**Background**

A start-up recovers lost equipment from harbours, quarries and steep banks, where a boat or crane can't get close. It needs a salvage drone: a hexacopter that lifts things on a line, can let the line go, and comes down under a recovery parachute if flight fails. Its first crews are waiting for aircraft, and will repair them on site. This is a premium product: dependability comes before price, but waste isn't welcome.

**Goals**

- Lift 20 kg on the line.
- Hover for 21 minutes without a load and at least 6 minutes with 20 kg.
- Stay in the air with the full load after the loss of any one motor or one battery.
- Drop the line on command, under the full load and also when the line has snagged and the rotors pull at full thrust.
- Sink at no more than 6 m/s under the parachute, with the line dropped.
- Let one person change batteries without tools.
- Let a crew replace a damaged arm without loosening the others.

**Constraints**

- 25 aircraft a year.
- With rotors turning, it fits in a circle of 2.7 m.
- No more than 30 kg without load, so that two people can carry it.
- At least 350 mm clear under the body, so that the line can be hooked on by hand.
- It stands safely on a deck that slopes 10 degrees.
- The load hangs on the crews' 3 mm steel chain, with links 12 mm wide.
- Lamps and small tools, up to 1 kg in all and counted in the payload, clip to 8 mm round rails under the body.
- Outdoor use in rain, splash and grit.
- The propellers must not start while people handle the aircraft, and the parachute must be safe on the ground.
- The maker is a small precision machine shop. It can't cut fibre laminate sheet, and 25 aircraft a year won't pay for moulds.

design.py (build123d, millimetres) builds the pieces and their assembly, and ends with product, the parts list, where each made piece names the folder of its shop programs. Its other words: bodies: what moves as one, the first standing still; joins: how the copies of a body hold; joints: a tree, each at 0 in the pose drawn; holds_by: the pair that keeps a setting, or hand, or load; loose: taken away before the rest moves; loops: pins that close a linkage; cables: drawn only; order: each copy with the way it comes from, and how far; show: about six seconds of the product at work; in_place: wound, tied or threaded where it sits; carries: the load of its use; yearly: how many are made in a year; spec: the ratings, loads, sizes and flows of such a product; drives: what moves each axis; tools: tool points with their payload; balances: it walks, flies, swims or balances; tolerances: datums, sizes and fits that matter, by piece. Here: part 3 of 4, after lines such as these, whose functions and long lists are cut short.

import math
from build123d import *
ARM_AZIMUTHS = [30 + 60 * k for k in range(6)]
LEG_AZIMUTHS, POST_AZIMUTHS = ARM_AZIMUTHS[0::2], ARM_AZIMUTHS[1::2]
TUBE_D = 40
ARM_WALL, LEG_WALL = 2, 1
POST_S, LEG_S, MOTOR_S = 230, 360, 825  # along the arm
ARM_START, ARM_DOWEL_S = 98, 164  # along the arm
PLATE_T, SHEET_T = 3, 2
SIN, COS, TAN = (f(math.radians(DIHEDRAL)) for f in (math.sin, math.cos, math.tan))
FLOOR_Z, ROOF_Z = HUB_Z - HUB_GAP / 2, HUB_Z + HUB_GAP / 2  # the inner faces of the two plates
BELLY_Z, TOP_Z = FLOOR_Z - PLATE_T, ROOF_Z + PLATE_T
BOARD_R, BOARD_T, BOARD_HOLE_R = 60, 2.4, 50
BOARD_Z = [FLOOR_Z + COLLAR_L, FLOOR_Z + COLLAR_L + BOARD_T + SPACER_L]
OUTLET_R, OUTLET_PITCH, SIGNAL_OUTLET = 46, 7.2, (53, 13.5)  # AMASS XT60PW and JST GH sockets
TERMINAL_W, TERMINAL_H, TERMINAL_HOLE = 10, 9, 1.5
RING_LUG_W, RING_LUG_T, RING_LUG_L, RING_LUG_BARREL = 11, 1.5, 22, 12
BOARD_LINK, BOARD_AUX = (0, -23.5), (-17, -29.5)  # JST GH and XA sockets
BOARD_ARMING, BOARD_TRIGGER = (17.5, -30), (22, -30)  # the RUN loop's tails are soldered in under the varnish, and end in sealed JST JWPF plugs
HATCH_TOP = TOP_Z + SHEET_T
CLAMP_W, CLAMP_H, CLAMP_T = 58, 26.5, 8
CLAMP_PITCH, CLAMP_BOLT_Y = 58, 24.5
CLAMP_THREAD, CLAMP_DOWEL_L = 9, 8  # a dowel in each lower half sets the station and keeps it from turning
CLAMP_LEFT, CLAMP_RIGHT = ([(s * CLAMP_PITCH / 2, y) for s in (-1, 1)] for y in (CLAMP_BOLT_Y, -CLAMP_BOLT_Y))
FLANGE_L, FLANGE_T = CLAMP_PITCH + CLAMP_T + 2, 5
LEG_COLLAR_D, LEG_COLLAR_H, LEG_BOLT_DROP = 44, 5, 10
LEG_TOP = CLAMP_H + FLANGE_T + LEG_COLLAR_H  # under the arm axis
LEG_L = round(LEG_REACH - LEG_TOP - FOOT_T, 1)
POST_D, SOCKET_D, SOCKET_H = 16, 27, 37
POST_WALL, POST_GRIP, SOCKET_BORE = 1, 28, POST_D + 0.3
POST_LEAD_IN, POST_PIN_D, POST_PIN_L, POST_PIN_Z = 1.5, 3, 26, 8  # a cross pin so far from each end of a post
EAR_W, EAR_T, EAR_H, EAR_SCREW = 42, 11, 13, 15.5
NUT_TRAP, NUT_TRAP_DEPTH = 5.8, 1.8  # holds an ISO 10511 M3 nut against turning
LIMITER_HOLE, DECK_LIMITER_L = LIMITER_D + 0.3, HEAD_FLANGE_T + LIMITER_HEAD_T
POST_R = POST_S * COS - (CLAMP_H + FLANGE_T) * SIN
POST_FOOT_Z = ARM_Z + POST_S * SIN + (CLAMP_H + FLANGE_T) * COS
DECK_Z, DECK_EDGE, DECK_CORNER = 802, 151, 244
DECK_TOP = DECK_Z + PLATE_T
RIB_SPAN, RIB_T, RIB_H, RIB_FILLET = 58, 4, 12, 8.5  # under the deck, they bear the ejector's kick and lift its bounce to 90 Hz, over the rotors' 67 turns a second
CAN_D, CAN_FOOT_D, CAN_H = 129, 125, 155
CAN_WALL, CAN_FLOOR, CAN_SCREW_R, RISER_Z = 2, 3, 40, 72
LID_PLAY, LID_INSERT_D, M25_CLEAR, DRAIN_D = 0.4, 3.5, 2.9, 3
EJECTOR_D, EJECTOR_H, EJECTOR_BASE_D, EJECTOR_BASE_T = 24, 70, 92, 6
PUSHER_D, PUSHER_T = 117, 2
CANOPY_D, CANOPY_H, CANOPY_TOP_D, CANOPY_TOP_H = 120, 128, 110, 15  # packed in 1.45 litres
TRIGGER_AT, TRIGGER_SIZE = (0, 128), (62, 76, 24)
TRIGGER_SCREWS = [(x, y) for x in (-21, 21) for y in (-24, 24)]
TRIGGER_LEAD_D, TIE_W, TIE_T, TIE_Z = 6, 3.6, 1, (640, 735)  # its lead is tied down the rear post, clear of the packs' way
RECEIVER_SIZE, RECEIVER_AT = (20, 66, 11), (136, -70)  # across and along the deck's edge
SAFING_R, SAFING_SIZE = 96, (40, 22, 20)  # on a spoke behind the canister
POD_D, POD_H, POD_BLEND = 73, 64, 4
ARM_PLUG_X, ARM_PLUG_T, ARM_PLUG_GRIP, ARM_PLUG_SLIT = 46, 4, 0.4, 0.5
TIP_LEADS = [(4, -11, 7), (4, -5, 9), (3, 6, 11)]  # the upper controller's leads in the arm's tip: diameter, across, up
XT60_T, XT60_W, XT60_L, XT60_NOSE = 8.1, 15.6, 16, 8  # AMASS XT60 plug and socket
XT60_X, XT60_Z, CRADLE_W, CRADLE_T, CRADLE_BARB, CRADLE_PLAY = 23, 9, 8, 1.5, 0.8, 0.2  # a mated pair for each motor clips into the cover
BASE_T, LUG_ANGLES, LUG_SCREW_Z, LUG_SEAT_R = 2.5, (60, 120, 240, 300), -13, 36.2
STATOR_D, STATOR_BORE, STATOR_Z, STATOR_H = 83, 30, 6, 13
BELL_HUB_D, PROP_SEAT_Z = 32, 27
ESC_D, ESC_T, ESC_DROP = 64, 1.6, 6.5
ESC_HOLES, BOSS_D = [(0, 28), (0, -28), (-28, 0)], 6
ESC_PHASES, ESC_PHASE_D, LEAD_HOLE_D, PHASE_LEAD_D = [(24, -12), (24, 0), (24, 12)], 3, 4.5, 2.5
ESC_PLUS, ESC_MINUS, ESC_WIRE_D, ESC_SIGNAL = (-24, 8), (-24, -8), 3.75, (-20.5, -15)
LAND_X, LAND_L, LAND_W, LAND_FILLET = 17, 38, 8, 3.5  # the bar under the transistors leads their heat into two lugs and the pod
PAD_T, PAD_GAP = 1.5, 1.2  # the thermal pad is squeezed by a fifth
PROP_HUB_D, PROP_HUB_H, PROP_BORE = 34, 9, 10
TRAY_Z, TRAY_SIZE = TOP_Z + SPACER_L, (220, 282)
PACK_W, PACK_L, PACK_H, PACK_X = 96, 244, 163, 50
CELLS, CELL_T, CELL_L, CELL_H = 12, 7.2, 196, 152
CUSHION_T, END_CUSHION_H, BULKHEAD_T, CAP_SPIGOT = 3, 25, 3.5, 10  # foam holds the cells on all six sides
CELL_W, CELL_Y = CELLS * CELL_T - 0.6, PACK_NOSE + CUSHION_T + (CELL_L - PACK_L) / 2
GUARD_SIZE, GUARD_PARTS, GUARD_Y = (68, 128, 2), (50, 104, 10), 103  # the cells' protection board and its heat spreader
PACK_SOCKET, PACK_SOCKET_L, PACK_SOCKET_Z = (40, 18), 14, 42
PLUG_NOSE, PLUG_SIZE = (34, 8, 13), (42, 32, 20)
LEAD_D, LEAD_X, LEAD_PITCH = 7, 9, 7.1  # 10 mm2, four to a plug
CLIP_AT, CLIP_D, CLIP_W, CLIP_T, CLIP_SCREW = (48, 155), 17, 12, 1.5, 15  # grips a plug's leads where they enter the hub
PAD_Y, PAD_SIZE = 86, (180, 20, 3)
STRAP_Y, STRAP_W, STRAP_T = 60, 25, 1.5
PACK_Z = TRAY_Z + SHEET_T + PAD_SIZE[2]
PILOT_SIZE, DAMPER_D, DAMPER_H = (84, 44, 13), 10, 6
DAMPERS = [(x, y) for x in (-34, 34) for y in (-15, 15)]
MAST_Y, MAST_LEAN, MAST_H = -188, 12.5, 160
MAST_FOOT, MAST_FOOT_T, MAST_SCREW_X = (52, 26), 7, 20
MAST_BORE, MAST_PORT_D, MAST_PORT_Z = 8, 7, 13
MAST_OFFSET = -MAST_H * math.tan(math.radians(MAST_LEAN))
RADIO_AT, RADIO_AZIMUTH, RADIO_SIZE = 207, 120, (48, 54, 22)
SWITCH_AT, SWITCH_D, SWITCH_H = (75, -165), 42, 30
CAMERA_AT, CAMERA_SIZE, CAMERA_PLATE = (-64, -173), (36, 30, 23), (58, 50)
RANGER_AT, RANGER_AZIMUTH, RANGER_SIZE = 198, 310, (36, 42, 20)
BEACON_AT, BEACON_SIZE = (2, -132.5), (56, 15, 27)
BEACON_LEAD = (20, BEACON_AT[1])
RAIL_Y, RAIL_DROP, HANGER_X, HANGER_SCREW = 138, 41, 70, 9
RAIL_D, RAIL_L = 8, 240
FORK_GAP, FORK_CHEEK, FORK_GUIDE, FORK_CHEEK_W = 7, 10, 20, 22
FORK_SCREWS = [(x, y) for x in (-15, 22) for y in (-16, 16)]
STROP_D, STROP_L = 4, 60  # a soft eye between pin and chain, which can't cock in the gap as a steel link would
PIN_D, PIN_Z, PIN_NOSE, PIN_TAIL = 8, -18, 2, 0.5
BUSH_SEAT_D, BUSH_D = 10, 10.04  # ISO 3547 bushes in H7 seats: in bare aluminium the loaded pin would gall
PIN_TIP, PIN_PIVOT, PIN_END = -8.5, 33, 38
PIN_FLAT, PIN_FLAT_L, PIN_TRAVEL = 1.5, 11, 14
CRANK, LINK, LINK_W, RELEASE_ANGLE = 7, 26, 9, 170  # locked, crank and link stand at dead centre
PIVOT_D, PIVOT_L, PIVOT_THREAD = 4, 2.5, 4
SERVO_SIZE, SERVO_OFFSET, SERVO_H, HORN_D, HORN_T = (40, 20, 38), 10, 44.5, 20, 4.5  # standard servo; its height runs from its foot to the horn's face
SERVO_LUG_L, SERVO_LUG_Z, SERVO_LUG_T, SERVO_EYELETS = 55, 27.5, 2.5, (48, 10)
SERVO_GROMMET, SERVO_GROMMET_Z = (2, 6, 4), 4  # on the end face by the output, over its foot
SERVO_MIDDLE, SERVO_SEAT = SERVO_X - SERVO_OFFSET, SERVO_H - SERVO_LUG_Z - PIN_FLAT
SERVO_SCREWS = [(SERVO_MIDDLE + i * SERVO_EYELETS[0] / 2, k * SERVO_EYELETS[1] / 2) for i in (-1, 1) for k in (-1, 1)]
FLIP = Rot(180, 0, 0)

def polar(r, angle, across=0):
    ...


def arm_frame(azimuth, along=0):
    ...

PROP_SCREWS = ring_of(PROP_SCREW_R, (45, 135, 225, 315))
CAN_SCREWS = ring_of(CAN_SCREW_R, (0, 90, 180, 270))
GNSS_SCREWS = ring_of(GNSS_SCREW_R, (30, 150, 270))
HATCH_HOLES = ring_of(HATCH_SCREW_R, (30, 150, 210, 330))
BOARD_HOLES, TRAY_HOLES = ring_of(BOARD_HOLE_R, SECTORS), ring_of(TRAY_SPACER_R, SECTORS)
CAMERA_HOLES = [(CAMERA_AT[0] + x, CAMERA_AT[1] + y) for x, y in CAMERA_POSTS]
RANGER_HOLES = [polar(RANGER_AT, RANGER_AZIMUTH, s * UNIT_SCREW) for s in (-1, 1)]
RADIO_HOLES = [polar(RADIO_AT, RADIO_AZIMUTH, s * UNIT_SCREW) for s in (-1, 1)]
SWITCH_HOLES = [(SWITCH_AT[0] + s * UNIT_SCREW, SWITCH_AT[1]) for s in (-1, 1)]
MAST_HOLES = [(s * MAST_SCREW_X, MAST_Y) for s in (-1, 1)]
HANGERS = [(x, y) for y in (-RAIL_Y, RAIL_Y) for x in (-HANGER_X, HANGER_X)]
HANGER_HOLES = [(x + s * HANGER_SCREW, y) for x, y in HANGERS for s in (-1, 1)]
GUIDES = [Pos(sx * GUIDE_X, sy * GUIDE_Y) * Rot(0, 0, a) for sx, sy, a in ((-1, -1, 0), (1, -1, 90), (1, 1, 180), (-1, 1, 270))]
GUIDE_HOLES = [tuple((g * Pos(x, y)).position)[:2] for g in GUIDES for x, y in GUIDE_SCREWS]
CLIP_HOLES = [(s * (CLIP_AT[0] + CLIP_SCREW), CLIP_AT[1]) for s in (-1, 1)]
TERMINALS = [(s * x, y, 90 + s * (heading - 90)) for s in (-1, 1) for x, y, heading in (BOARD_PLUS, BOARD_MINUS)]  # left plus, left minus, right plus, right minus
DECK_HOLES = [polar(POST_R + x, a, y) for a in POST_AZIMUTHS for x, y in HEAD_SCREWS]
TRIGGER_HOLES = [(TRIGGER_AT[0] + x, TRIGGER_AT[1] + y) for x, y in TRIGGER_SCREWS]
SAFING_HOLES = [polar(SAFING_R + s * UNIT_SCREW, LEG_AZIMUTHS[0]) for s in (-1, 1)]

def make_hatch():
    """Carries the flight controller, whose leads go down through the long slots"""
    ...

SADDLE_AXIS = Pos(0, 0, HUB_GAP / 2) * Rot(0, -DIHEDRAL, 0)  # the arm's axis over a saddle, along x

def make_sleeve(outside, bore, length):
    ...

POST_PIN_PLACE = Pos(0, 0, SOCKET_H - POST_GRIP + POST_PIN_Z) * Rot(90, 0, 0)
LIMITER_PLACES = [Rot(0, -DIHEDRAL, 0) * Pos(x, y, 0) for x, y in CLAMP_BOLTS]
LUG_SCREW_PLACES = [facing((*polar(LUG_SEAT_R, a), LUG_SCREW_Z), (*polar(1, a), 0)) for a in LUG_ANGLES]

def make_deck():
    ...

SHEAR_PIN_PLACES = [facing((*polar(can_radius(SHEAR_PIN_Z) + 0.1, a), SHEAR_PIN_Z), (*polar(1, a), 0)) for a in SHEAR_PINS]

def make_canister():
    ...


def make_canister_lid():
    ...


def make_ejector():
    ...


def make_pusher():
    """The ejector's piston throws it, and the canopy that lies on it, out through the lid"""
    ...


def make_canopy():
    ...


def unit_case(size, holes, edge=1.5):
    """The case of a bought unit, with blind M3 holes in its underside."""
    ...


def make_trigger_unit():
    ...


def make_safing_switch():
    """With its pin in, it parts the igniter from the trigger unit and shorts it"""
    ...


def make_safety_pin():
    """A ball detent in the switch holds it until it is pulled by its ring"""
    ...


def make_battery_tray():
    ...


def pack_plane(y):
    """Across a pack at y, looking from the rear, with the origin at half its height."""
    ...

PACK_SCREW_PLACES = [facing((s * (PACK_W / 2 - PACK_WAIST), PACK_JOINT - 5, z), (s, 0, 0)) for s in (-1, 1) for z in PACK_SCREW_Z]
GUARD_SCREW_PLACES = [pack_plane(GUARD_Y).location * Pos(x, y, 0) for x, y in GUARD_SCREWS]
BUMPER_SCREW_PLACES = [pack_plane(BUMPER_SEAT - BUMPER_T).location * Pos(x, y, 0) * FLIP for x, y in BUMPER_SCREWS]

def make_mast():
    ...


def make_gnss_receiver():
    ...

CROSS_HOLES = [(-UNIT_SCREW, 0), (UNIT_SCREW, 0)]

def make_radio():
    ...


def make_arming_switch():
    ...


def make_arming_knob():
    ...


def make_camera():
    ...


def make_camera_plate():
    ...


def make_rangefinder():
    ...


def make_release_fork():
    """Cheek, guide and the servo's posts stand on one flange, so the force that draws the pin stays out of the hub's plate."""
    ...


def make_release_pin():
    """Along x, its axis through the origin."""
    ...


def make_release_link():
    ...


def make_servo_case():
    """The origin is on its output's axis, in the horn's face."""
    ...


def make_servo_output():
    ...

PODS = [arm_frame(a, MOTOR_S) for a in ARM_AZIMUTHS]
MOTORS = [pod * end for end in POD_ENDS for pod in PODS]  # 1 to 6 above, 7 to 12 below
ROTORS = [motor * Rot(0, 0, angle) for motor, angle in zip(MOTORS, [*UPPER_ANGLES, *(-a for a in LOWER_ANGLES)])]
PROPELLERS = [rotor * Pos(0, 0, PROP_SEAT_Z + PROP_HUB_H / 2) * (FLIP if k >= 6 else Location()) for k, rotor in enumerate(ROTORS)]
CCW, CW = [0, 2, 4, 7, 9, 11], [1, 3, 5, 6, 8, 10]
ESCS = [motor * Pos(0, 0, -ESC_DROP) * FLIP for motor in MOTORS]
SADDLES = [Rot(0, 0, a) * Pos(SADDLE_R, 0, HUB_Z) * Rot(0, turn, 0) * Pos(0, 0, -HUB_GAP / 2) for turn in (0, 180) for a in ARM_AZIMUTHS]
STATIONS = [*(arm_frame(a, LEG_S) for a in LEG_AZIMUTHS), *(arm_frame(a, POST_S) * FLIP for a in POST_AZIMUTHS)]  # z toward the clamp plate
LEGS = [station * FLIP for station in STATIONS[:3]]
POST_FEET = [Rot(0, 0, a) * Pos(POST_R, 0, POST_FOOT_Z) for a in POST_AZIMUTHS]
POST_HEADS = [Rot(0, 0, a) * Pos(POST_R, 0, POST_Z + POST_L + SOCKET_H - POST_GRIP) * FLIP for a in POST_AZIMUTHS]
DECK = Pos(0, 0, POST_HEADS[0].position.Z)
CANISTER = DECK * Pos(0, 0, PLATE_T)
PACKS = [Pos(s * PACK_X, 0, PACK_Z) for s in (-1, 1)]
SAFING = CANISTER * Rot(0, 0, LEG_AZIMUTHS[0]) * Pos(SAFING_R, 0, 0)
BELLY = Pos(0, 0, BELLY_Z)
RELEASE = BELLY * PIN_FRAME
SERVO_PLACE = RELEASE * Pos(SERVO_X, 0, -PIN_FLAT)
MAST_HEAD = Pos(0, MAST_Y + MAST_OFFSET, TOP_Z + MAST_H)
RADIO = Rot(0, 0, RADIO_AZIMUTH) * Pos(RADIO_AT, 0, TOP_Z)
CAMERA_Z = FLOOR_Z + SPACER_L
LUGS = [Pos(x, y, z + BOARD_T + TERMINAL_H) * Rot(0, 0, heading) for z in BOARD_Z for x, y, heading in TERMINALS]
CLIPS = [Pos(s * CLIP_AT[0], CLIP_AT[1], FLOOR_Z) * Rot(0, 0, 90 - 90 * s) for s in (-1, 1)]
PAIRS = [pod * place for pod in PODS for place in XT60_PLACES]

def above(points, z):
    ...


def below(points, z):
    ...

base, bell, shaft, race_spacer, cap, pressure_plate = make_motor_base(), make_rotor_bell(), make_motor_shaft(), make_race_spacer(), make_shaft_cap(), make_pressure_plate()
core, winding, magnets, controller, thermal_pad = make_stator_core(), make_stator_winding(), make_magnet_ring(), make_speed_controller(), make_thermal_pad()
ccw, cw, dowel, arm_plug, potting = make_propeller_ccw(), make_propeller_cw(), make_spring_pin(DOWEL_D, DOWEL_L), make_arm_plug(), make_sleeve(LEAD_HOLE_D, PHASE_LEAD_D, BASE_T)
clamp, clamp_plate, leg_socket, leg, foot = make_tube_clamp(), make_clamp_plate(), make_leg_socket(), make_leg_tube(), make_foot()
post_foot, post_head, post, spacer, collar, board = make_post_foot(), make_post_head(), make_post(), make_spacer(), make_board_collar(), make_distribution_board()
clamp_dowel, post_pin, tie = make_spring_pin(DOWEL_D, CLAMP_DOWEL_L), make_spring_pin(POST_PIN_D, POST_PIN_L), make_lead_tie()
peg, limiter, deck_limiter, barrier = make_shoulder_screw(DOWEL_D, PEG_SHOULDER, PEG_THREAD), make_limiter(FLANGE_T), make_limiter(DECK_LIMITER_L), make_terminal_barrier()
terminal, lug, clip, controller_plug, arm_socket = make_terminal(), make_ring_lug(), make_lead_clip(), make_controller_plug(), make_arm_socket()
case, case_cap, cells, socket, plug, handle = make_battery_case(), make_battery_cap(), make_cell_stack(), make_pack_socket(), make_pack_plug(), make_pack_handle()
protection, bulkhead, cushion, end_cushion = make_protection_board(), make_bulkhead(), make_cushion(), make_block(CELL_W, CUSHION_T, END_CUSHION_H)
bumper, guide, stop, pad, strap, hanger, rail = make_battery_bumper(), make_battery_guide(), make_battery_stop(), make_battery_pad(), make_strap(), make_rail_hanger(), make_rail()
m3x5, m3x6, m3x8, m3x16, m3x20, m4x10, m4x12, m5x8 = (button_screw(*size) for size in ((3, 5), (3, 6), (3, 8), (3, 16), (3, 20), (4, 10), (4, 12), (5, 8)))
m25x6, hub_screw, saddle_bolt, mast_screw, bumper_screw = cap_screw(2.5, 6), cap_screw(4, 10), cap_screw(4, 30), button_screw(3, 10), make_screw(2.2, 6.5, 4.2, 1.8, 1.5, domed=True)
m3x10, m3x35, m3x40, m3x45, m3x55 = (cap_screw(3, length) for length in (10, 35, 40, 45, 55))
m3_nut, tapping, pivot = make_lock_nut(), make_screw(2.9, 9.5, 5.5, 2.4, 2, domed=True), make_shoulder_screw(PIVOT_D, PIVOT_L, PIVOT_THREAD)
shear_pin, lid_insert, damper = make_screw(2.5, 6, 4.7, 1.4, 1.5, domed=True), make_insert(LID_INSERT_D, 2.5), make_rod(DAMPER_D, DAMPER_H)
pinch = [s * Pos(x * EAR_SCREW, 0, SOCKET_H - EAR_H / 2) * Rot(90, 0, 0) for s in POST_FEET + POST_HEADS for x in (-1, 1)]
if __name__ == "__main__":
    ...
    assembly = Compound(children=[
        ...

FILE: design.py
        *[PROPELLERS[k] * cw for k in CW],  # Propeller CW
        *[place * Pos(0, 0, PROP_SEAT_Z + PROP_HUB_H) * pressure_plate for place in ROTORS],  # Pressure plate
        *[rotor * place * m3x16 for rotor in ROTORS for place in above(PROP_SCREWS, PROP_SEAT_Z + PROP_HUB_H + SHEET_T)],  # Propeller screw, thread lock
        *[place * Pos(LAND_X, 0, PAD_GAP - ESC_DROP - PAD_T) * thermal_pad for place in MOTORS],  # Thermal pad
        *[place * controller for place in ESCS],  # Speed controller
        *[esc * place * m25x6 for esc in ESCS for place in above(ESC_HOLES, ESC_T)],  # Controller screw, thread lock
        *[station * turn * Pos(s * CLAMP_PITCH / 2, 0, 0) * Rot(0, 90, 0) * Rot(0, 0, 90) * clamp for station in STATIONS for turn in (Location(), FLIP) for s in (-1, 1)],  # Tube clamp
        *[place * Pos(s * CLAMP_PITCH / 2, 0, ARM_WALL - TUBE_D / 2 - CLAMP_DOWEL_L) * clamp_dowel for place in STATIONS[:3] + [p * FLIP for p in STATIONS[3:]] for s in (-1, 1)],  # Clamp dowel
        *[place * Pos(0, 0, CLAMP_H) * clamp_plate for place in STATIONS],  # Clamp plate
        *[station * place * m3x10 for station in STATIONS for place in above(CLAMP_LEFT, CLAMP_H + SHEET_T) + below(CLAMP_RIGHT, -CLAMP_H - FLANGE_T)],  # Clamp screw, thread lock
        *[station * place * m3x35 for station in STATIONS for place in above(CLAMP_RIGHT, CLAMP_H + SHEET_T)],  # Plate bolt, thread lock
        *[station * place * m3x40 for station in STATIONS for place in below(CLAMP_LEFT, -CLAMP_H - FLANGE_T)],  # Flange bolt, thread lock
        *[place * Pos(0, 0, CLAMP_H) * leg_socket for place in LEGS],  # Leg socket
        *[place * Pos(0, 0, LEG_TOP) * leg for place in LEGS],  # Leg tube
        *[place * Pos(0, 0, LEG_TOP + LEG_L) * foot for place in LEGS],  # Foot
        *[place * Pos(0, -TUBE_D / 2, LEG_TOP + LEG_BOLT_DROP) * Rot(90, 0, 0) * m3x45 for place in LEGS],  # Leg bolt
        *[place * Pos(0, TUBE_D / 2, LEG_TOP + LEG_BOLT_DROP) * Rot(-90, 0, 0) * m3_nut for place in LEGS],  # Leg nut
        *[place * post_foot for place in POST_FEET],  # Post foot
        *[at * place * limiter for at in POST_FEET for place in LIMITER_PLACES],  # Compression limiter
        *[place * Pos(0, 0, SOCKET_H - POST_GRIP) * post for place in POST_FEET],  # Post
        *[place * post_head for place in POST_HEADS],  # Post head
        *[place * POST_PIN_PLACE * Pos(0, 0, -POST_PIN_L / 2) * post_pin for place in POST_FEET + POST_HEADS],  # Post pin
        *[Pos(0, POST_R, z) * tie for z in TIE_Z],  # Lead tie
        *[place * Pos(0, 0, EAR_T / 2) * m3x16 for place in pinch],  # Pinch screw
        *[place * Pos(0, 0, NUT_TRAP_DEPTH - EAR_T / 2) * FLIP * m3_nut for place in pinch],  # Pinch nut
        *[DECK * place * deck_limiter for place in below(DECK_HOLES, -DECK_LIMITER_L)],  # Deck limiter
        DECK * make_deck(),  # Deck-1
        *[DECK * place * m3x16 for place in above(DECK_HOLES, PLATE_T)],  # Deck screw
        *[DECK * place * m3_nut for place in below(DECK_HOLES, -DECK_LIMITER_L)],  # Deck nut
        CANISTER * make_canister(),  # Parachute canister-1
        CANISTER * Pos(0, 0, CAN_FLOOR) * make_ejector(),  # Ejector-1
        *[DECK * place * m4x12 for place in below(CAN_SCREWS, 0)],  # Canister screw, thread lock
        CANISTER * Pos(0, 0, CAN_FLOOR + EJECTOR_BASE_T + 1) * make_pusher(),  # Pusher-1
        CANISTER * Pos(0, 0, CAN_FLOOR + EJECTOR_BASE_T + 1 + PUSHER_T) * make_canopy(),  # Canopy-1
        CANISTER * Pos(0, 0, CAN_H) * make_canister_lid(),  # Canister lid-1
        *[CANISTER * place * Pos(0, 0, -CAN_WALL - LID_PLAY - 0.2) * lid_insert for place in SHEAR_PIN_PLACES],  # Lid insert
        *[CANISTER * place * shear_pin for place in SHEAR_PIN_PLACES],  # Shear pin
        CANISTER * Pos(*TRIGGER_AT) * make_trigger_unit(),  # Trigger unit-1
        *[DECK * place * m3x8 for place in below(TRIGGER_HOLES, 0)],  # Trigger screw, thread lock
        CANISTER * Rot(0, 0, LEG_AZIMUTHS[0]) * Pos(*RECEIVER_AT) * unit_case(RECEIVER_SIZE, []),  # Trigger receiver-1
        SAFING * make_safing_switch(),  # Safing switch-1
        SAFING * make_safety_pin(),  # Safety pin-1
        *[DECK * place * m3x8 for place in below(SAFING_HOLES, 0)],  # Safing screw, thread lock
        *[place * collar for place in above(BOARD_HOLES, FLOOR_Z)],  # Board collar
        *[Pos(0, 0, z) * board for z in BOARD_Z],  # Distribution board
        *[Pos(x, y, z + BOARD_T) * terminal for z in BOARD_Z for x, y, _ in TERMINALS],  # Terminal
        *[Pos(0, 0, z + BOARD_T) * barrier for z in BOARD_Z],  # Terminal barrier
        *[place * lug for place in LUGS],  # Ring lug
        *[place * Pos(0, 0, RING_LUG_T) * m5x8 for place in LUGS],  # Terminal screw, thread lock
        *[place * clip for place in CLIPS],  # Lead clip
        *[place * m3x10 for place in above(CLIP_HOLES, FLOOR_Z + CLIP_T)],  # Clip screw
        *[place * m3_nut for place in below(CLIP_HOLES, BELLY_Z)],  # Clip nut
        *[place * spacer for place in above(BOARD_HOLES, BOARD_Z[0] + BOARD_T) + above(TRAY_HOLES, TOP_Z) + above(CAMERA_HOLES, FLOOR_Z)],  # Spacer
        *[place * m3x20 for place in below(BOARD_HOLES, BELLY_Z)],  # Stack screw, thread lock
        *[place * m3x8 for place in above(BOARD_HOLES, BOARD_Z[1] + BOARD_T)],  # Board screw, thread lock
        Pos(0, 0, TRAY_Z) * make_battery_tray(),  # Battery tray-1
        *[place * m3x8 for place in below(TRAY_HOLES, ROOF_Z) + above(TRAY_HOLES, TRAY_Z + SHEET_T)],  # Tray screw, thread lock
        *[Pos(0, 0, TRAY_Z + SHEET_T) * place * guide for place in GUIDES[:2]],  # Battery guide

        *[Pos(0, 0, TRAY_Z + SHEET_T) * place * stop for place in GUIDES[2:]],  # Battery stop
        *[place * tapping for place in below(GUIDE_HOLES, TRAY_Z)],  # Guide screw
        *[Pos(0, s * PAD_Y, TRAY_Z + SHEET_T) * pad for s in (-1, 1)],  # Battery pad
        *[place * case for place in PACKS],  # Battery case
        *[place * bumper for place in PACKS],  # Battery bumper
        *[pack * place * bumper_screw for pack in PACKS for place in BUMPER_SCREW_PLACES],  # Bumper screw
        *[place * Pos(0, 0, PACK_H) * handle for place in PACKS],  # Battery handle
        *[place * Pos(0, CELL_Y, PACK_H / 2) * cushion for place in PACKS],  # Cushion
        *[place * Pos(0, CELL_Y + s * (CELL_L + CUSHION_T) / 2, (PACK_H - CELL_H) / 2 + z) * end_cushion for place in PACKS for s in (-1, 1) for z in (0, CELL_H - END_CUSHION_H)],  # End cushion
        *[place * Pos(0, CELL_Y, PACK_H / 2) * cells for place in PACKS],  # Battery cells
        *[place * bulkhead for place in PACKS],  # Bulkhead
        *[place * pack_plane(GUARD_Y).location * protection for place in PACKS],  # Battery protection board
        *[pack * place * Pos(0, 0, GUARD_SIZE[2]) * tapping for pack in PACKS for place in GUARD_SCREW_PLACES],  # Bulkhead screw
        *[place * case_cap for place in PACKS],  # Battery cap
        *[place * Pos(0, PACK_L / 2, PACK_SOCKET_Z) * socket for place in PACKS],  # Battery socket
        *[place * Pos(0, (PACK_L + PACK_SOCKET_L) / 2, PACK_SOCKET_Z) * plug for place in PACKS],  # Battery plug
        *[pack * place * tapping for pack in PACKS for place in PACK_SCREW_PLACES],  # Battery screw
        *[Pos(0, s * STRAP_Y, TRAY_Z) * strap for s in (-1, 1)],  # Battery strap
        Pos(0, 0, TOP_Z) * make_hatch(),  # Hatch-1
        *[place * m3x6 for place in above(HATCH_HOLES, HATCH_TOP)],  # Hatch screw, thread lock
        *[place * damper for place in above(DAMPERS, HATCH_TOP)],  # Damper
        Pos(0, 0, HATCH_TOP + DAMPER_H) * unit_case(PILOT_SIZE, []),  # Flight controller-1
        Pos(0, MAST_Y, TOP_Z) * make_mast(),  # Mast-1
        *[place * mast_screw for place in above(MAST_HOLES, TOP_Z + MAST_FOOT_T)],  # Mast screw, thread lock
        MAST_HEAD * make_gnss_receiver(),  # GNSS receiver-1
        *[MAST_HEAD * place * m3x8 for place in below(GNSS_SCREWS, -3)],  # GNSS screw, thread lock
        RADIO * make_radio(),  # Radio-1
        Pos(*SWITCH_AT, TOP_Z) * make_arming_switch(),  # Arming switch-1
        Pos(*SWITCH_AT, TOP_Z) * make_arming_knob(),  # Arming knob-1
        Rot(0, 0, RANGER_AZIMUTH) * Pos(RANGER_AT, 0, FLOOR_Z) * make_rangefinder(),  # Rangefinder-1
        *[place * m3x8 for place in below(RADIO_HOLES + SWITCH_HOLES, ROOF_Z) + below(RANGER_HOLES, BELLY_Z)],  # Unit screw, thread lock
        Pos(*BEACON_AT, TRAY_Z + SHEET_T) * unit_case(BEACON_SIZE, []),  # Beacon-1
        Pos(*CAMERA_AT, CAMERA_Z) * make_camera_plate(),  # Camera plate-1
        Pos(*CAMERA_AT, CAMERA_Z + SHEET_T) * make_camera(),  # Camera-1
        *[place * m3x8 for place in [Pos(*CAMERA_AT) * p for p in below(CROSS_HOLES, CAMERA_Z)] + below(CAMERA_HOLES, BELLY_Z) + above(CAMERA_HOLES, CAMERA_Z + SHEET_T)],  # Camera screw, thread lock
        *[place * hanger for place in above(HANGERS, BELLY_Z)],  # Rail hanger
        *[place * tapping for place in above(HANGER_HOLES, FLOOR_Z)],  # Hanger screw
        *[Pos(-RAIL_L / 2, s * RAIL_Y, BELLY_Z - RAIL_DROP) * Rot(0, 90, 0) * rail for s in (-1, 1)],  # Payload rail
        BELLY * make_release_fork(),  # Release fork-1
        BELLY * Pos(FORK_GAP / 2, 0, PIN_Z) * Rot(0, 90, 0) * make_sleeve(BUSH_D, PIN_D, FORK_GUIDE),  # Guide bush-1
        BELLY * Pos(-FORK_GAP / 2, 0, PIN_Z) * Rot(0, -90, 0) * make_sleeve(BUSH_D, PIN_D, FORK_CHEEK),  # Cheek bush-1
        *[place * m4x10 for place in above(FORK_SCREWS, FLOOR_Z)],  # Fork screw, thread lock
        RELEASE * make_release_pin(),  # Release pin-1
        SERVO_PLACE * make_servo_case(),  # Servo case-1
        SERVO_PLACE * make_servo_output(),  # Servo output-1
        *[RELEASE * place * m3x8 for place in below(SERVO_SCREWS, SERVO_SEAT - SERVO_LUG_T)],  # Servo screw, thread lock
        RELEASE * Pos(PIN_PIVOT, 0, -PIN_FLAT - (PIVOT_L + SHEET_T) / 2) * make_release_link(),  # Release link-1
        *[RELEASE * place * pivot for place in below([(PIN_PIVOT, 0), (PIN_PIVOT + LINK, 0)], -PIN_FLAT - PIVOT_L)],  # Pivot screw, thread lock
    ])


def copies(name, first, last=None):
    return [f"{name}-{k}" for k in range(first, (last or first) + 1)]


def nth(name, k, each=1):
    """The copies that belong to unit k (from 0), where each unit has so many."""
    return copies(name, k * each + 1, (k + 1) * each)


def spot(place, x=0, y=0, z=0):
    return [round(v, 3) for v in (place * Pos(x, y, z)).position]


def way(place, x=0, y=0, z=1):
    return [round(v, 6) for v in ((place * Pos(x, y, z)).position - place.position).normalized()]


def put(names, place=Location(), direction=(0, 0, 1), travel=40):
    return {"put": names, "from": way(place, *direction), "travel": travel}


def cable(d, colour, *points):
    """Through (place, point, direction) stations, all on the frame."""
    return {"d": d, "finish": colour, "through": [["frame", spot(place, *point), way(place, *direction)] for place, point, direction in points]}


def tapped(points, d=3, pitch=0.5, start=0, depth=7):
    return [{"male": False, "d": d, "pitch": pitch, "from": [x, y, start], "to": [x, y, start + depth]} for x, y in points]


def made(folder, material, finish, threads=None):
    return {"folder": folder, "material": material, "finish": finish, **({"threads": threads} if threads else {})}


def bought(name, finish, grams, material=None, **more):
    return {"bought": name, "finish": finish, "grams": grams, **({"material": material} if material else {}), **more}


def shoulder_screw(d, shoulder, thread, grams):
    return bought(f"shoulder screw {d} x {shoulder}, M3", "stainless steel", grams, "stainless steel 304",
                  threads=[{"male": True, "d": 3, "pitch": 0.5, "from": [0, 0, -shoulder], "to": [0, 0, -shoulder - thread]}])


def propeller_name(k):
    return f"Propeller CCW-{CCW.index(k) + 1}" if k in CCW else f"Propeller CW-{CW.index(k) + 1}"


O, X, Y, Z = Location(), (1, 0, 0), (0, 1, 0), (0, 0, 1)
NX, NY, NZ = (-1, 0, 0), (0, -1, 0), (0, 0, -1)
ROTOR_NAMES = [f"{level} rotor {k + 1}" for level in ("upper", "lower") for k in range(6)]
RED, BLACK, GREY, WHITE = "red silicone", "black silicone", "dark grey plastic", "white plastic"


def motor_steps(k):
    m = MOTORS[k]
    (low, high), (low_in, high_in), (between, under_bell) = nth("Bearing outer ring", k, 2), nth("Bearing inner ring", k, 2), nth("Race spacer", k, 2)
    return [
        {"put": nth("Motor base", k)}, put([low, low_in], m, NZ, 30), put([between], m, Z, 20), put([high, high_in], m, Z, 15),
        put(nth("Motor stator", k) + nth("Motor winding", k), m, Z, 25), {"put": nth("Lead potting", k, 3), "in_place": "poured"},
        {"group": f"bell {k + 1}", "steps": [{"put": nth("Rotor bell", k)}, put(nth("Motor magnet ring", k), m, NZ, 25), put(nth("Motor shaft", k), m, Z, 35), put([under_bell], m, NZ, 30)]},
        put([f"@bell {k + 1}"], m, Z, 30), put(nth("Shaft cap", k), m, NZ, 25), put(nth("Shaft screw, thread lock", k), m, NZ, 30),
        put(nth("Thermal pad", k), m, NZ, 20), put(nth("Speed controller", k), m, NZ, 20), put(nth("Controller screw, thread lock", k, 3), m, NZ, 20)]


def saddle_steps(k):
    return [{"put": nth("Root saddle", k)}, put(nth("Arm dowel", k), SADDLES[k] * SADDLE_AXIS, Z, 35)]


def arm_steps(a):
    """The plugs are mated outside the pod's window, on their leads' slack, and go in with the cover."""
    pod = PODS[a]
    steps = [*saddle_steps(a), put(nth("Arm tube", a), pod, Z, 45), {"group": f"saddle {a + 7}", "steps": saddle_steps(a + 6)}, put([f"@saddle {a + 7}"], pod, Z, 25),
             put(nth("Saddle bolt, thread lock", a + 6, 2), travel=40), put(nth("Saddle bolt, thread lock", a, 2), O, NZ, 40), put(nth("Arm plug", a), pod, X, 15), put(nth("Pod", a), pod, X, 45),
             put(nth("Pod bolt", a), pod, Z, 60), put(nth("Pod nut", a), pod, NZ, 12)]
    for k in (a, a + 6):
        steps += [{"group": f"motor {k + 1}", "steps": motor_steps(k)}, put([f"@motor {k + 1}"], MOTORS[k], Z, 30),
                  *[put([name], MOTORS[k] * place, Z, 12) for name, place in zip(nth("Lug screw, thread lock", k, 4), LUG_SCREW_PLACES)]]
    cover = [{"put": nth("Pod cover", a)}]
    for k in (2 * a, 2 * a + 1):
        cover += [{"group": f"pair {k + 1}", "steps": [{"put": nth("Controller plug", k)}, put(nth("Arm socket", k), PAIRS[k], NY, 12)]}, put([f"@pair {k + 1}"], pod, NX, 20)]
    return steps + [{"group": f"cover {a + 1}", "steps": cover}, put([f"@cover {a + 1}"], pod, X, 30), put(nth("Cover screw, thread lock", a, 2), pod, X, 10)]


def clamp_steps(k, flange, *on_flange):
    """Two halves go on the flange and two on the plate; the lower two's dowels enter the arm, and the long bolts draw them round it."""
    station, clamps, screws, dowels = STATIONS[k], nth("Tube clamp", k, 4), nth("Clamp screw, thread lock", k, 4), nth("Clamp dowel", k, 2)
    flange_side = [*flange, put(clamps[:2], station, Z, 10), put(screws[2:], station, NZ, 15), *on_flange]
    plate_side = [{"put": nth("Clamp plate", k)}, put(clamps[2:], station, NZ, 10), put(screws[:2], station, Z, 15)]
    (flange_side if k < 3 else plate_side).append(put(dowels, station, Z if k < 3 else NZ, 12))
    return [
        {"group": f"flange {k + 1}", "steps": flange_side}, {"group": f"clamp {k + 1}", "steps": plate_side},
        put([f"@flange {k + 1}"], station, NZ, 25), put([f"@clamp {k + 1}"], station, Z, 25),
        put(nth("Plate bolt, thread lock", k, 2), station, Z, 40), put(nth("Flange bolt, thread lock", k, 2), station, NZ, 45)]


def leg_steps(k):
    arm = STATIONS[k]
    return clamp_steps(k, [{"put": nth("Leg socket", k)}], put(nth("Leg tube", k), arm, NZ, 45), put(nth("Leg bolt", k), arm, Y, 50),
                       put(nth("Leg nut", k), arm, NY, 12), put(nth("Foot", k), arm, NZ, 25))


def pinch_steps(k, place):
    return [put(nth("Post pin", k), place, Y, 30), put(nth("Pinch screw", k, 2), place, NY, 22), put(nth("Pinch nut", k, 2), place, Y, 12)]


def post_steps(k):
    foot = [{"put": nth("Post foot", k)}, put(nth("Compression limiter", k, 4), STATIONS[k + 3], NZ, 10)]
    return [*clamp_steps(k + 3, foot), put(nth("Post", k)), *pinch_steps(k, POST_FEET[k])]


def head_steps(k):
    """A head is bolted to the deck first, and pinched on its post last."""
    return [{"group": f"post head {k + 1}", "steps": [{"put": nth("Post head", k)}, put(nth("Deck limiter", k, 4), O, NZ, 10)]},
            put([f"@post head {k + 1}"], O, NZ, 15), put(nth("Deck screw", k, 4), travel=20), put(nth("Deck nut", k, 4), O, NZ, 12)]


def board_steps(k):
    """The battery leads are screwed on while the board is still open from above."""
    return [{"group": f"board {k + 1}", "steps": [{"put": nth("Distribution board", k)}, put(nth("Terminal", k, 4), travel=10), put(nth("Terminal barrier", k), travel=15)]},
            put([f"@board {k + 1}"], travel=50), put(copies("Board screw, thread lock" if k else "Spacer", 1, 6), travel=15), put(nth("Ring lug", k, 4), travel=20), put(nth("Terminal screw, thread lock", k, 4), travel=20)]


def pack_steps(k):
    screws, ends = nth("Battery screw", k, 4), nth("End cushion", k, 4)
    return [
        {"group": f"cells {k + 1}", "steps": [
            {"put": nth("Battery cells", k)}, put(nth("Cushion", k), O, Y, 200), put(ends[:2], O, NY, 10), put(ends[2:], O, Y, 10), put(nth("Bulkhead", k), O, Y, 10),
            put(nth("Battery protection board", k) + nth("Battery socket", k), O, Y, 10), put(nth("Bulkhead screw", k, 4), O, Y, 15)]},
        {"put": nth("Battery case", k)}, put(nth("Battery bumper", k), O, NY, 10), put(nth("Bumper screw", k, 4), O, NY, 12),
        put([f"@cells {k + 1}"], O, Y, 230), put(nth("Battery cap", k), O, Y, 45), put(screws[:2], O, NX, 15), put(screws[2:], O, X, 15),
        {"put": nth("Battery handle", k), "in_place": "threaded"}]


def arm_harness(k):
    """Supply, return and signal of one speed controller, from its distribution board through the arm and in a loop round the pod."""
    azimuth, side = ARM_AZIMUTHS[k % 6], 1 if k < 6 else -1
    outlet, arm, pod, esc = Rot(0, 0, azimuth) * Pos(0, 0, BOARD_Z[k < 6] + BOARD_T), arm_frame(azimuth), MOTORS[k] * Pos(0, 0, -POD_H / 2), ESCS[k]
    end, plus, minus = XT60_L - XT60_NOSE / 2, XT60_Z + OUTLET_PITCH / 2, XT60_Z - OUTLET_PITCH / 2
    loop = lambda s, y, z: [(pod, (-7, s * y, 3.5), (1, s * 0.25, 0)), (pod, (11, s * 24, z - 1), X), (pod, (XT60_X, s * end, z), (0, -s, 0))]
    signal = [(pod, (-14, 0, 3), X), (pod, (4, -9, 9), (1, 0, 0.3)), (pod, (14, 0, 13), Y), (pod, (4, 10, 8), (-1, 0, -0.4)), (pod, (-10, 13, 4), NX), (esc, (*ESC_SIGNAL, ESC_T + 4), NZ)]
    # colour, outlet, place across the arm at its root, way in the pod
    leads = [(RED, (BOARD_R, OUTLET_PITCH / 2, 4), -side * 12, loop(-1, 19, plus)), (BLACK, (BOARD_R, -OUTLET_PITCH / 2, 4), -side * 5, loop(-1, 14, minus)),
             (WHITE, (SIGNAL_OUTLET[0] + 3, SIGNAL_OUTLET[1], 2), side * 6, signal)]
    return [*(cable(d, colour, (outlet, start, X), *((arm, (ARM_START + s, root, side * z), X) for s in (6, 90)), *((pod, (-s, tip, z), X) for s in (100, ARM_PLUG_X - ARM_PLUG_T)), *rest)
              for (d, tip, z), (colour, start, root, rest) in zip(TIP_LEADS, leads)),
            cable(TIP_LEADS[0][0], RED, (esc, (*ESC_PLUS, ESC_T), Z), *loop(1, 7, plus)), cable(TIP_LEADS[1][0], BLACK, (esc, (*ESC_MINUS, ESC_T), Z), *loop(1, 18, minus))]


def phase_leads(k):
    return [cable(PHASE_LEAD_D, BLACK, (MOTORS[k], (x, y, -ESC_DROP), Z), (MOTORS[k], (x, y, BASE_T / 2), Z), (MOTORS[k], (*polar(26, math.degrees(math.atan2(y, x))), STATOR_Z - 1.2), Z))
            for x, y in ESC_PHASES]


def plug_loop(side, across, up, spread):
    """From a pack's plug in a slack loop, so that it can be pulled and hung aside, to the clip in the hub's side."""
    high, low, y = PACK_Z + PACK_SOCKET_Z, FLOOR_Z + CLIP_T + CLIP_D / 2, (PACK_L + PACK_SOCKET_L) / 2 + PLUG_SIZE[1]
    x, up = side * CLIP_AT[0] + across * LEAD_PITCH / 2, up * LEAD_PITCH / 2
    return [(O, (side * PACK_X + across * spread, y, high + up), Y), (O, (x, y + (high - low) / 2 + up, (high + low) / 2), NZ),
            *((O, (x, CLIP_AT[1] + s * CLIP_W / 2, low - up), NY) for s in (1, -1))]


def battery_leads():
    """Each plug has a pair of leads to each board, so the packs work in parallel, and a data lead to the flight controller."""
    leads = []
    for k, lug in enumerate(LUGS):
        level, side, pole = k // 4, 1 if k % 4 > 1 else -1, k % 2
        outward = 2 * pole - 1
        between_saddles = Rot(0, 0, 90 - 30 * side), (100, -side * outward * 6, lug.position.Z - 5 * level + 2), NX
        leads.append(cable(LEAD_D, (RED, BLACK)[pole], *plug_loop(side, side * outward, 1 - 2 * level, LEAD_X), between_saddles,
                           *((lug, (RING_LUG_L + s, 0, LEAD_D / 2 + 0.2), NX) for s in (14, 0))))
    for side in (-1, 1):
        leads.append(cable(2.5, GREY, *plug_loop(side, 0, 0, 0), (Rot(0, 0, 90 - 30 * side), (100, 0, FLOOR_Z + 32), (-1, 0, 0.6)),
                           (O, (side * 24, 52, ROOF_Z), (-side * 0.1, -0.5, 1)), (O, (side * 30, PILOT_SIZE[1] / 2, PILOT_Z), NY)))
    return leads


def pack_leads(pack):
    """Inside a pack, through the bulkhead's window: both poles in 25 mm2, and the lead of the balancer and the thermistors."""
    return [cable(d, colour, *((pack, (x, y, z), Y) for y in (CELL_Y + CELL_L / 2, GUARD_Y))) for d, colour, x, z in ((9, RED, 16, 118), (9, BLACK, -16, 118), (3, WHITE, 0, 70))]


def link_loop(place, wire, inside, width, finish="zinc steel"):
    """A closed link along x, of that wire, inside length and outside width."""
    r, half = (width - wire) / 2, (inside + wire) / 2
    loop = [((r - half, r, 0), X), ((half - r, r, 0), X), ((half, 0, 0), NY), ((half - r, -r, 0), NX), ((r - half, -r, 0), NX), ((-half, 0, 0), Y)]
    return cable(wire, finish, *((place, *station) for station in loop + loop[:1]))


def bridle(azimuth, side, *round_canister):
    """A 3 mm UHMWPE cord of 9 kN: from the canister's slot, in a chafe sleeve over the deck's edge, down beside a post to a shackle on a sling round the arm."""
    corner, arm, s, (low, high) = Rot(0, 0, azimuth), arm_frame(azimuth), POST_S + 38, (42, 70)
    edge = (corner, (186, side * 67, DECK_TOP + 6), (0.6, side * 0.2, -0.8)), (corner, (196, side * 62, DECK_Z - 8), (0.4, -side * 0.4, -0.8))
    return [cable(3, WHITE, (CANISTER, (0, CANOPY_D / 2, RISER_Z + 4), Y), *round_canister, *edge, (corner, (POST_R + 20, side * 14, DECK_Z - 55), (0.05, -side * 0.1, -1)),
                  (arm, (s, 0, high), (-SIN, 0, -COS))),
            cable(5, WHITE, *edge),
            link_loop(arm * Pos(s, 0, (low + high) / 2) * Rot(0, 90, 0), 4, high - low, 22, "stainless steel"),  # without its pin
            cable(3, WHITE, (arm, (s, 0, low), (0, 0.6, -0.8)), (arm, (s, 22, 0), NZ), (arm, (s, 0, -22), NY), (arm, (s, -22, 0), Z), (arm, (s, 0, low), (0, 0.6, 0.8)))]


def salvage_chain():
    """A 3 mm DIN 763 chain. It hangs on the release pin by a spliced UHMWPE strop of 15 kN, which keeps its steel out of the fork."""
    pitch, crown = 26, BELLY_Z + PIN_Z + PIN_D / 2
    path = Spline((0, 0, crown - STROP_L + 3), (45, -35, 240), (145, -45, 70), (290, 0, 5), (520, -3, 5), (895, -23, 5), tangents=(NZ, X))
    places = [Plane(path @ t, x_dir=path % t, z_dir=(path % t).cross(Vector(Y))).location for t in ((k + 0.5) * pitch / path.length for k in range(int(path.length / pitch)))]
    return [link_loop(Pos(0, 0, crown - STROP_L / 2) * Rot(0, 90, 0), STROP_D, STROP_L, PIN_D + 2 * STROP_D, WHITE),
            *(link_loop(place * Rot(45 + 90 * k, 0, 0), 3, pitch, 12) for k, place in enumerate(places))]


PILOT_Z = HATCH_TOP + DAMPER_H + PILOT_SIZE[2] / 2


def pilot_lead(x, side, *rest, d=3):
    """From the flight controller's front (-1) or rear (1) face down through the hatch."""
    return cable(d, GREY, (O, (x, side * PILOT_SIZE[1] / 2, PILOT_Z), (0, side, 0)), (O, (x, side * 48, ROOF_Z), (0, side * 0.4, -1)), *rest)


TRIGGER_FORK = (O, (0, 84, PILOT_Z), NY)  # where the trigger unit's lead divides


def trigger_branch(x, d, *rest):
    return cable(d, BLACK, TRIGGER_FORK, (O, (x, 54, ROOF_Z), (0, -0.6, -1)), *rest)


def to_board(socket, level, height=4):
    """Down into a socket of that height in the front of the upper board (1), or round that board's edge to the lower one (0)."""
    x, z = socket[0], BOARD_Z[level] + BOARD_T
    round_edge = [] if level else [(O, (x / 2, -72, BOARD_Z[1] + 4), NZ), (O, (x / 2, -56, z + 17), Y)]
    return [*round_edge, (O, (*socket, z + height), (0, -0.3 if level else 0.5, -1))]


def sector_run(azimuth, across, z, *radii):
    return [(Rot(0, 0, azimuth), (r, across, z), X) for r in radii]


ALUMINIUM, STRONG_ALUMINIUM, STEEL = "aluminium 6061-T6", "aluminium 7075-T6", "stainless steel 303"
ANODISED, NYLON = "black anodised", "black plastic"
SWITCH = "four-pole changeover rotary arming switch with two detents and gold contacts, in housing, IP65"
SAFING_SWITCH = "pull-pin safing switch, three changeover poles 5 A, with ball detent and flagged ring pin, IP65"
MOTOR = "frameless outer-rotor brushless motor kit 83 x 13, 36N42P, 120 rpm/V, 44.4 V 40 A, 57 A peak, sensorless"
SERVO = "standard digital servo 40 x 20 x 38 with disc horn, 7.4 V, 5 N m, steel gears, aluminium case, 180 degrees, position output"
GUARD = "12S battery protection board for parallel packs, 250 A, with balancer, thermistors, precharge, fuse, current shunt, CAN and socket"
CARBON = "#26272c plastic"

# Supply rails
#     Upper board: six XT60 outlets, each behind a 60 A fuse, and 4 mm2 pairs to an XT60 pair in the pod and speed controllers 1 to 6; lower board: likewise 7 to 12
#     (each draws 40 A at most, and gives its motor 57 A for the peak torque)
#   5 V 3.5 A from each distribution board, fused: either alone feeds the flight controller, and through it receiver, camera, rangefinder and beacon (1.3 A);
#     the upper one's second outlet feeds the radio (1.5 A), the lower one's the trigger unit's charger (0.5 A)
#   12 V and 3.3 V on each speed controller, for its gate drivers and microcontroller
#   7.4 V from the trigger unit's own cell: the unit, its receiver, the ejector's igniter and the release servo (5 A stalled)
# Stops
#   Each distribution board has a RUN loop (5.1 V, 12 mA) through a pole of the arming switch and a contact of the trigger unit, in series. It enables the
#     12 V converter of each of its six speed controllers: with RUN low the gates have no supply and are held low, whatever the flight controller sends
#   Both contacts change over: at safe or stop they tie RUN to ground, so that no leak can lift it; with a plug pulled, 470 ohms hold it down
#   The safety pin parts both leads of the igniter from the trigger unit and shorts them; its third pole keeps the unit's contacts at stop, so the aircraft
#     can't take off with the pin in. With the pin out, the unit fires only while the arming switch's fourth pole is at armed
#   The trigger unit opens both loops and draws the release pin, then fires: by its own sensors, or on the remote's command through its own receiver,
#     which also cuts the motors or drops the line alone. It needs neither the packs nor the flight controller
# Drives and inputs
#   Each motor: three phase leads through its base to the speed controller under it; no brake; the rotor's angle comes from the back voltage
#   Each speed controller: throttle, ground and RUN by one lead from its distribution board, which takes six outputs of the flight controller by one lead
#   Servo: one lead from the trigger unit, which passes the flight controller's command on; its position output tells the pilot that the pin is home
#   Each pack: current, charge, cell voltages and temperature by CAN to the flight controller, which limits the thrust by them
#   GNSS receiver, radio, camera, rangefinder, beacon, the arming switch's third pole: one signal lead each to the flight controller
# Leads end in keyed plugs or screwed lugs; only the battery plugs, their lugs and the plugs in the pods are drawn
CABLES = [
    *[lead for k in range(12) for lead in arm_harness(k) + phase_leads(k)],
    *battery_leads(), *pack_leads(PACKS[0]), *pack_leads(PACKS[1]),
    pilot_lead(0, -1, (O, (*BOARD_LINK, BOARD_Z[1] + BOARD_T + 4), (0, 0.5, -1)), d=4), pilot_lead(-6, -1, *to_board(BOARD_LINK, 0), d=4),
    cable(2.5, BLACK, (O, (SWITCH_AT[0] - 3.5, SWITCH_AT[1], TOP_Z), NZ), (O, (56, -120, ROOF_Z - 14), (-0.4, 1, 0)), (O, (24, -55, ROOF_Z - 12), (-0.4, 1, 0)),
          (O, (*BOARD_ARMING, BOARD_Z[1] + BOARD_T), (0, 0.3, -1))),
    cable(2.5, BLACK, (O, (SWITCH_AT[0] + 3.5, SWITCH_AT[1], TOP_Z), NZ), (O, (60, -120, ROOF_Z - 28), (-0.4, 1, -0.4)), (O, (18, -56, BOARD_Z[0] + 19), (-0.4, 1, 0)),
          (O, (*BOARD_ARMING, BOARD_Z[0] + BOARD_T), (0, 0.5, -1))),
    cable(3, GREY, (O, (6, -PILOT_SIZE[1] / 2, PILOT_Z), NY), (O, (0, MAST_Y + 30, TOP_Z + MAST_PORT_Z), NY), (O, (0, MAST_Y + 4, TOP_Z + MAST_PORT_Z), NY),
          (O, (0, MAST_Y + MAST_OFFSET / 6, TOP_Z + MAST_H / 6), (0, MAST_OFFSET, MAST_H)), (MAST_HEAD, (0, 0, 0), (0, MAST_OFFSET, MAST_H))),
    pilot_lead(12, -1, *sector_run(300, -8, ROOF_Z - 16, 90, 150), (O, (*SWITCH_AT, TOP_Z), Z)),
    pilot_lead(18, -1, *sector_run(300, 8, ROOF_Z - 22, 90), (Rot(0, 0, RANGER_AZIMUTH), (RANGER_AT - RANGER_SIZE[0] / 2, 0, FLOOR_Z + 12), X)),
    pilot_lead(-14, -1, *sector_run(240, 0, ROOF_Z - 20, 90), (O, (CAMERA_AT[0], CAMERA_AT[1] + CAMERA_SIZE[1] / 2, CAMERA_Z + 14), NY)),
    cable(3, GREY, (O, (-24, PILOT_SIZE[1] / 2, PILOT_Z), Y), *sector_run(RADIO_AZIMUTH, 22, TOP_Z + 12, 90),
          (RADIO, (-20, 62, 11), (1, 0.5, 0)), (RADIO, (15, RADIO_SIZE[1] / 2 + 14, 11), NY)),
    cable(2, GREY, (O, (24, -PILOT_SIZE[1] / 2, PILOT_Z), NY), (O, (BEACON_LEAD[0], -115, PILOT_Z), NY), (O, (*BEACON_LEAD, TRAY_Z + SHEET_T), Z)),
    cable(2.5, RED, (O, (*BOARD_AUX, BOARD_Z[1] + BOARD_T + 8), Z), *sector_run(RADIO_AZIMUTH, 20, ROOF_Z - 10, 20, 72),
          (Rot(0, 0, RADIO_AZIMUTH), (99, 15, ROOF_Z + 2), (0.5, 0, 1)), *sector_run(RADIO_AZIMUTH, 14, TOP_Z + 10, 120, RADIO_AT - RADIO_SIZE[0] / 2)),
    # The trigger unit's lead; its branches go to the two RUN loops, the 5 V outlet, the arming switch and the servo
    cable(TRIGGER_LEAD_D, BLACK, (CANISTER, (-TRIGGER_SIZE[0] / 2 - 18, TRIGGER_AT[1] - 16, 13), NX), (DECK, (-80, 128, 18), (-1, 1, 0)), (DECK, (-100, 152, 3), (-0.3, 0.3, -1)),
          (DECK, (-80, 178, -22), (0.7, 0.7, -0.1)), (DECK, (-42, 208, -28), (0.8, 0.5, -0.3)), *((O, (-(POST_D + TRIGGER_LEAD_D) / 2, POST_R, z), NZ) for z in (TIE_Z[1] + 4, TIE_Z[0] - 4)),
          (O, (-19, POST_R - 12, POST_FOOT_Z + 42), (-0.1, -0.6, -0.8)), (O, (-10, 165, PILOT_Z + 1), NY), TRIGGER_FORK, (O, (0, PILOT_SIZE[1] / 2, PILOT_Z), NY)),
    trigger_branch(4, 2.5, (O, (12, 0, ROOF_Z - 8), NY), *to_board(BOARD_TRIGGER, 1, 0)),
    trigger_branch(0, 2.5, *((O, (7, y, ROOF_Z - 8), NY) for y in (20, -52)), *to_board(BOARD_TRIGGER, 0, 0)),
    trigger_branch(-4, 2, *((O, (-11, y, ROOF_Z - 8), NY) for y in (20, -52)), *to_board(BOARD_AUX, 0)),
    trigger_branch(7, 2, (O, (20, 0, ROOF_Z - 8), NY), *sector_run(300, 0, ROOF_Z - 10, 70, 140), (O, (SWITCH_AT[0], SWITCH_AT[1] + 3.5, TOP_Z), Z)),
    trigger_branch(10, 3, (O, (66, 20, ROOF_Z - 12), (1, -0.5, -0.2)), (O, (104, 10, FLOOR_Z + 22), (0.4, 0, -1)), (O, (108, 14, BELLY_Z), (0, 0.3, -1)),
                   (SERVO_PLACE, (SERVO_SIZE[0] / 2 - SERVO_OFFSET + SERVO_GROMMET[0], 0, SERVO_H - SERVO_GROMMET_Z), NX)),
    # The igniter's pair goes through the safing switch
    cable(3, BLACK, (CANISTER, (TRIGGER_SIZE[0] / 2, TRIGGER_AT[1] - 26, 8), X), (SAFING, (0, SAFING_SIZE[1] / 2, 8), NY)),
    cable(2, BLACK, (SAFING, (0, -SAFING_SIZE[1] / 2, 8), NY), (SAFING, (-4, -22, -4), (-0.4, 0, -1)), (SAFING, (-40, -14, -PLATE_T - RIB_H - 2), (-1, 0.25, 0)),
          (SAFING, (14 - SAFING_R, 0, -PLATE_T - RIB_H - 2), NX), (CANISTER, (0, 0, CAN_FLOOR), Z)),
    cable(2, BLACK, (CANISTER, (TRIGGER_SIZE[0] / 2, TRIGGER_AT[1] - 10, 6), X), (CANISTER * Rot(0, 0, LEG_AZIMUTHS[0]), (RECEIVER_AT[0], 30, 3), NY),
          (CANISTER * Rot(0, 0, LEG_AZIMUTHS[0]), (RECEIVER_AT[0], RECEIVER_AT[1] + RECEIVER_SIZE[1] / 2, 5), NY)),
    *bridle(210, -1, (CANISTER, (-28, 69, RISER_Z), (-1, -0.2, -0.1)), (CANISTER, (-70, 34, RISER_Z - 12), (-0.8, -0.6, -0.4))),
    *bridle(330, 1, (CANISTER, (28, 69, RISER_Z), (1, -0.2, -0.1)), (CANISTER, (70, 34, RISER_Z - 12), (0.8, -0.6, -0.4))),
    *bridle(90, 1, (CANISTER, (-22, 100, RISER_Z - 14), (-0.5, 0.8, -0.4))),
    *salvage_chain(),
]

product = {
    "name": "Twelve-rotor coaxial salvage hexacopter drone",
    "yearly": 25,
    "balances": True,
    "pieces": {
        "Lower hub plate": made("lower_plate", ALUMINIUM, ANODISED),
        "Upper hub plate": made("upper_plate", STRONG_ALUMINIUM, ANODISED),
        "Hatch": made("hatch", ALUMINIUM, ANODISED),
        "Root saddle": made("root_saddle", ALUMINIUM, ANODISED),
        "Arm plug": made("arm_plug", "rubber EPDM", "black rubber"),
        "Pod": made("pod", ALUMINIUM, ANODISED),
        "Pod cover": made("pod_cover", "PA12", NYLON),
        "Motor base": made("motor_base", ALUMINIUM, ANODISED, tapped(ESC_HOLES, 2.5, 0.45, -ESC_DROP, ESC_DROP + BASE_T)),
        "Rotor bell": made("rotor_bell", ALUMINIUM, ANODISED),
        "Motor shaft": made("motor_shaft", STEEL, "stainless steel"),
        "Race spacer": made("race_spacer", STEEL, "stainless steel"),
        "Shaft cap": made("shaft_cap", STEEL, "stainless steel"),

        "Pressure plate": made("pressure_plate", ALUMINIUM, ANODISED),
        "Speed controller": made("speed_controller", "FR4", "green"),
        "Distribution board": made("distribution_board", "FR4", "green"),
        "Terminal barrier": made("terminal_barrier", "PA12", NYLON),
        "Board collar": made("board_collar", ALUMINIUM, ANODISED),
        "Spacer": made("spacer", ALUMINIUM, ANODISED),
        "Tube clamp": made("tube_clamp", ALUMINIUM, ANODISED),
        "Clamp plate": made("clamp_plate", ALUMINIUM, ANODISED),
        "Leg socket": made("leg_socket", ALUMINIUM, ANODISED),
        "Post foot": made("post_foot", "PA12", NYLON),
        "Post": made("post", ALUMINIUM, ANODISED),
        "Post head": made("post_head", "PA12", NYLON),
        "Deck": made("deck", STRONG_ALUMINIUM, "dark grey anodised"),
        "Parachute canister": made("canister", "PA12", NYLON),
        "Canister lid": made("canister_lid", "PA12", NYLON),
        "Pusher": made("pusher", "PA12", NYLON),
        "Battery tray": made("battery_tray", ALUMINIUM, ANODISED),
        "Battery guide": made("battery_guide", "PA12", NYLON),
        "Battery stop": made("battery_stop", "PA12", NYLON),
        "Battery pad": made("battery_pad", "rubber EPDM", "black rubber"),
        "Battery case": made("battery_case", "PA12", NYLON),
        "Battery bumper": made("battery_bumper", "PA12", NYLON),
        "Battery cap": made("battery_cap", "PA12", NYLON),
        "Bulkhead": made("bulkhead", "PA12", NYLON),
        "Mast": made("mast", "PA12", "grey plastic"),
        "Camera plate": made("camera_plate", ALUMINIUM, ANODISED),
        "Rail hanger": made("rail_hanger", "PA12", NYLON),
        "Payload rail": made("rail", ALUMINIUM, "aluminium"),
        "Release fork": made("release_fork", ALUMINIUM, ANODISED),
        "Release pin": made("release_pin", STEEL, "stainless steel"),
        "Release link": made("release_link", "phosphor bronze", "bronze"),
        "Arm tube": bought("roll-wrapped carbon tube 40 x 36, cut to length and drilled", CARBON, 255),
        "Leg tube": bought("roll-wrapped carbon tube 40 x 38, cut to length and drilled", CARBON, 97),
        "Motor stator": bought(MOTOR, "dark grey steel", 175, "electrical steel M270-35A"),  # its spokes and hub are aluminium
        "Motor winding": bought(MOTOR, "copper", 80, "copper"),
        "Motor magnet ring": bought(MOTOR, "dark grey steel", 80),
        "Lead potting": bought("neutral-cure silicone sealant", "black rubber", 0.03, "silicone"),
        "Bearing outer ring": {"bought": "BEARING 6901"},
        "Bearing inner ring": {"bought": "BEARING 6901"},
        "Propeller CCW": bought("carbon propeller 29 x 9.5 inch, CCW", CARBON, 100),
        "Propeller CW": bought("carbon propeller 29 x 9.5 inch, CW", CARBON, 100),
        "Thermal pad": bought("thermal pad 38 x 8 x 1.5, 6 W/mK", "grey rubber", 1, "silicone"),
        "Foot": bought("ribbed rubber end plug for 40 x 1 tube", "black rubber", 20, "rubber EPDM"),
        "Ejector": bought("pyrotechnic parachute ejector with base plate, 1 kN over 40 mm", "aluminium", 190, threads=tapped(CAN_SCREWS, 4, 0.7, 0, EJECTOR_BASE_T)),
        "Canopy": bought("pressure-packed annular canopy with riser and bridle, 3 m, 7.1 m2, Cd 2.2", "orange fabric", 620, "fabric"),  # the aircraft alone sinks at 5.2 m/s
        "Shear pin": bought("nylon screw M2.5 x 6", WHITE, 0.1, "PA6",  # the three shear at about 400 N in all
                            threads=[{"male": True, "d": 2.5, "pitch": 0.45, "from": [0, 0, 0], "to": [0, 0, -6]}]),
        "Trigger unit": bought("parachute trigger and flight termination unit, own 7.4 V cell and charger, arm and interlock inputs, two latching changeover stop contacts, servo outlet", GREY, 150, threads=tapped(TRIGGER_SCREWS)),
        "Trigger receiver": bought("868 MHz receiver for the parachute's remote trigger", NYLON, 15),
        "Safing switch": bought(SAFING_SWITCH, NYLON, 25, threads=tapped(CROSS_HOLES)),
        "Safety pin": bought(SAFING_SWITCH, "red anodised", 5),
        "Battery cells": bought("lithium polymer battery, 12 pouch cells, 44.4 V 16 Ah, 15 C", "aluminium", 3550),
        "Battery protection board": bought(GUARD, "green plastic", 160),
        "Battery socket": bought(GUARD, NYLON, 30),
        "Battery plug": bought("battery plug with hood, two 10 mm contacts and two data pins, 250 A", NYLON, 40),
        "Battery handle": bought("webbing carry handle 25 mm", "black fabric", 9, "fabric", flexible=True),
        "Cushion": bought("self-adhesive foam 3 mm with a slip film outside, 190 x 490", "dark grey foam", 18, "foam"),
        "End cushion": bought("double-sided foam tape 3 x 25 x 86", "dark grey foam", 0.6, "foam"),
        "Terminal": bought("solder-in board terminal M5, 16 pins, 180 A", "tin", 6, "brass C360", threads=tapped([(0, 0)], 5, 0.8, 0.5, TERMINAL_H - 0.5)),
        "Ring lug": bought("crimp ring lug 10 mm2, M5, with heat-shrink sleeve", "tin", 4, "copper"),  # drawn without its sleeve
        "Lead clip": bought("cushioned P-clip 17 mm", "black rubber", 6),
        "Lead tie": bought("cable tie 3.6 x 100", NYLON, 0.4, "PA6", flexible=True),
        "Controller plug": bought("XT60 plug, 60 A", "yellow plastic", 3.5),
        "Arm socket": bought("XT60 socket, 60 A", "yellow plastic", 3.5),
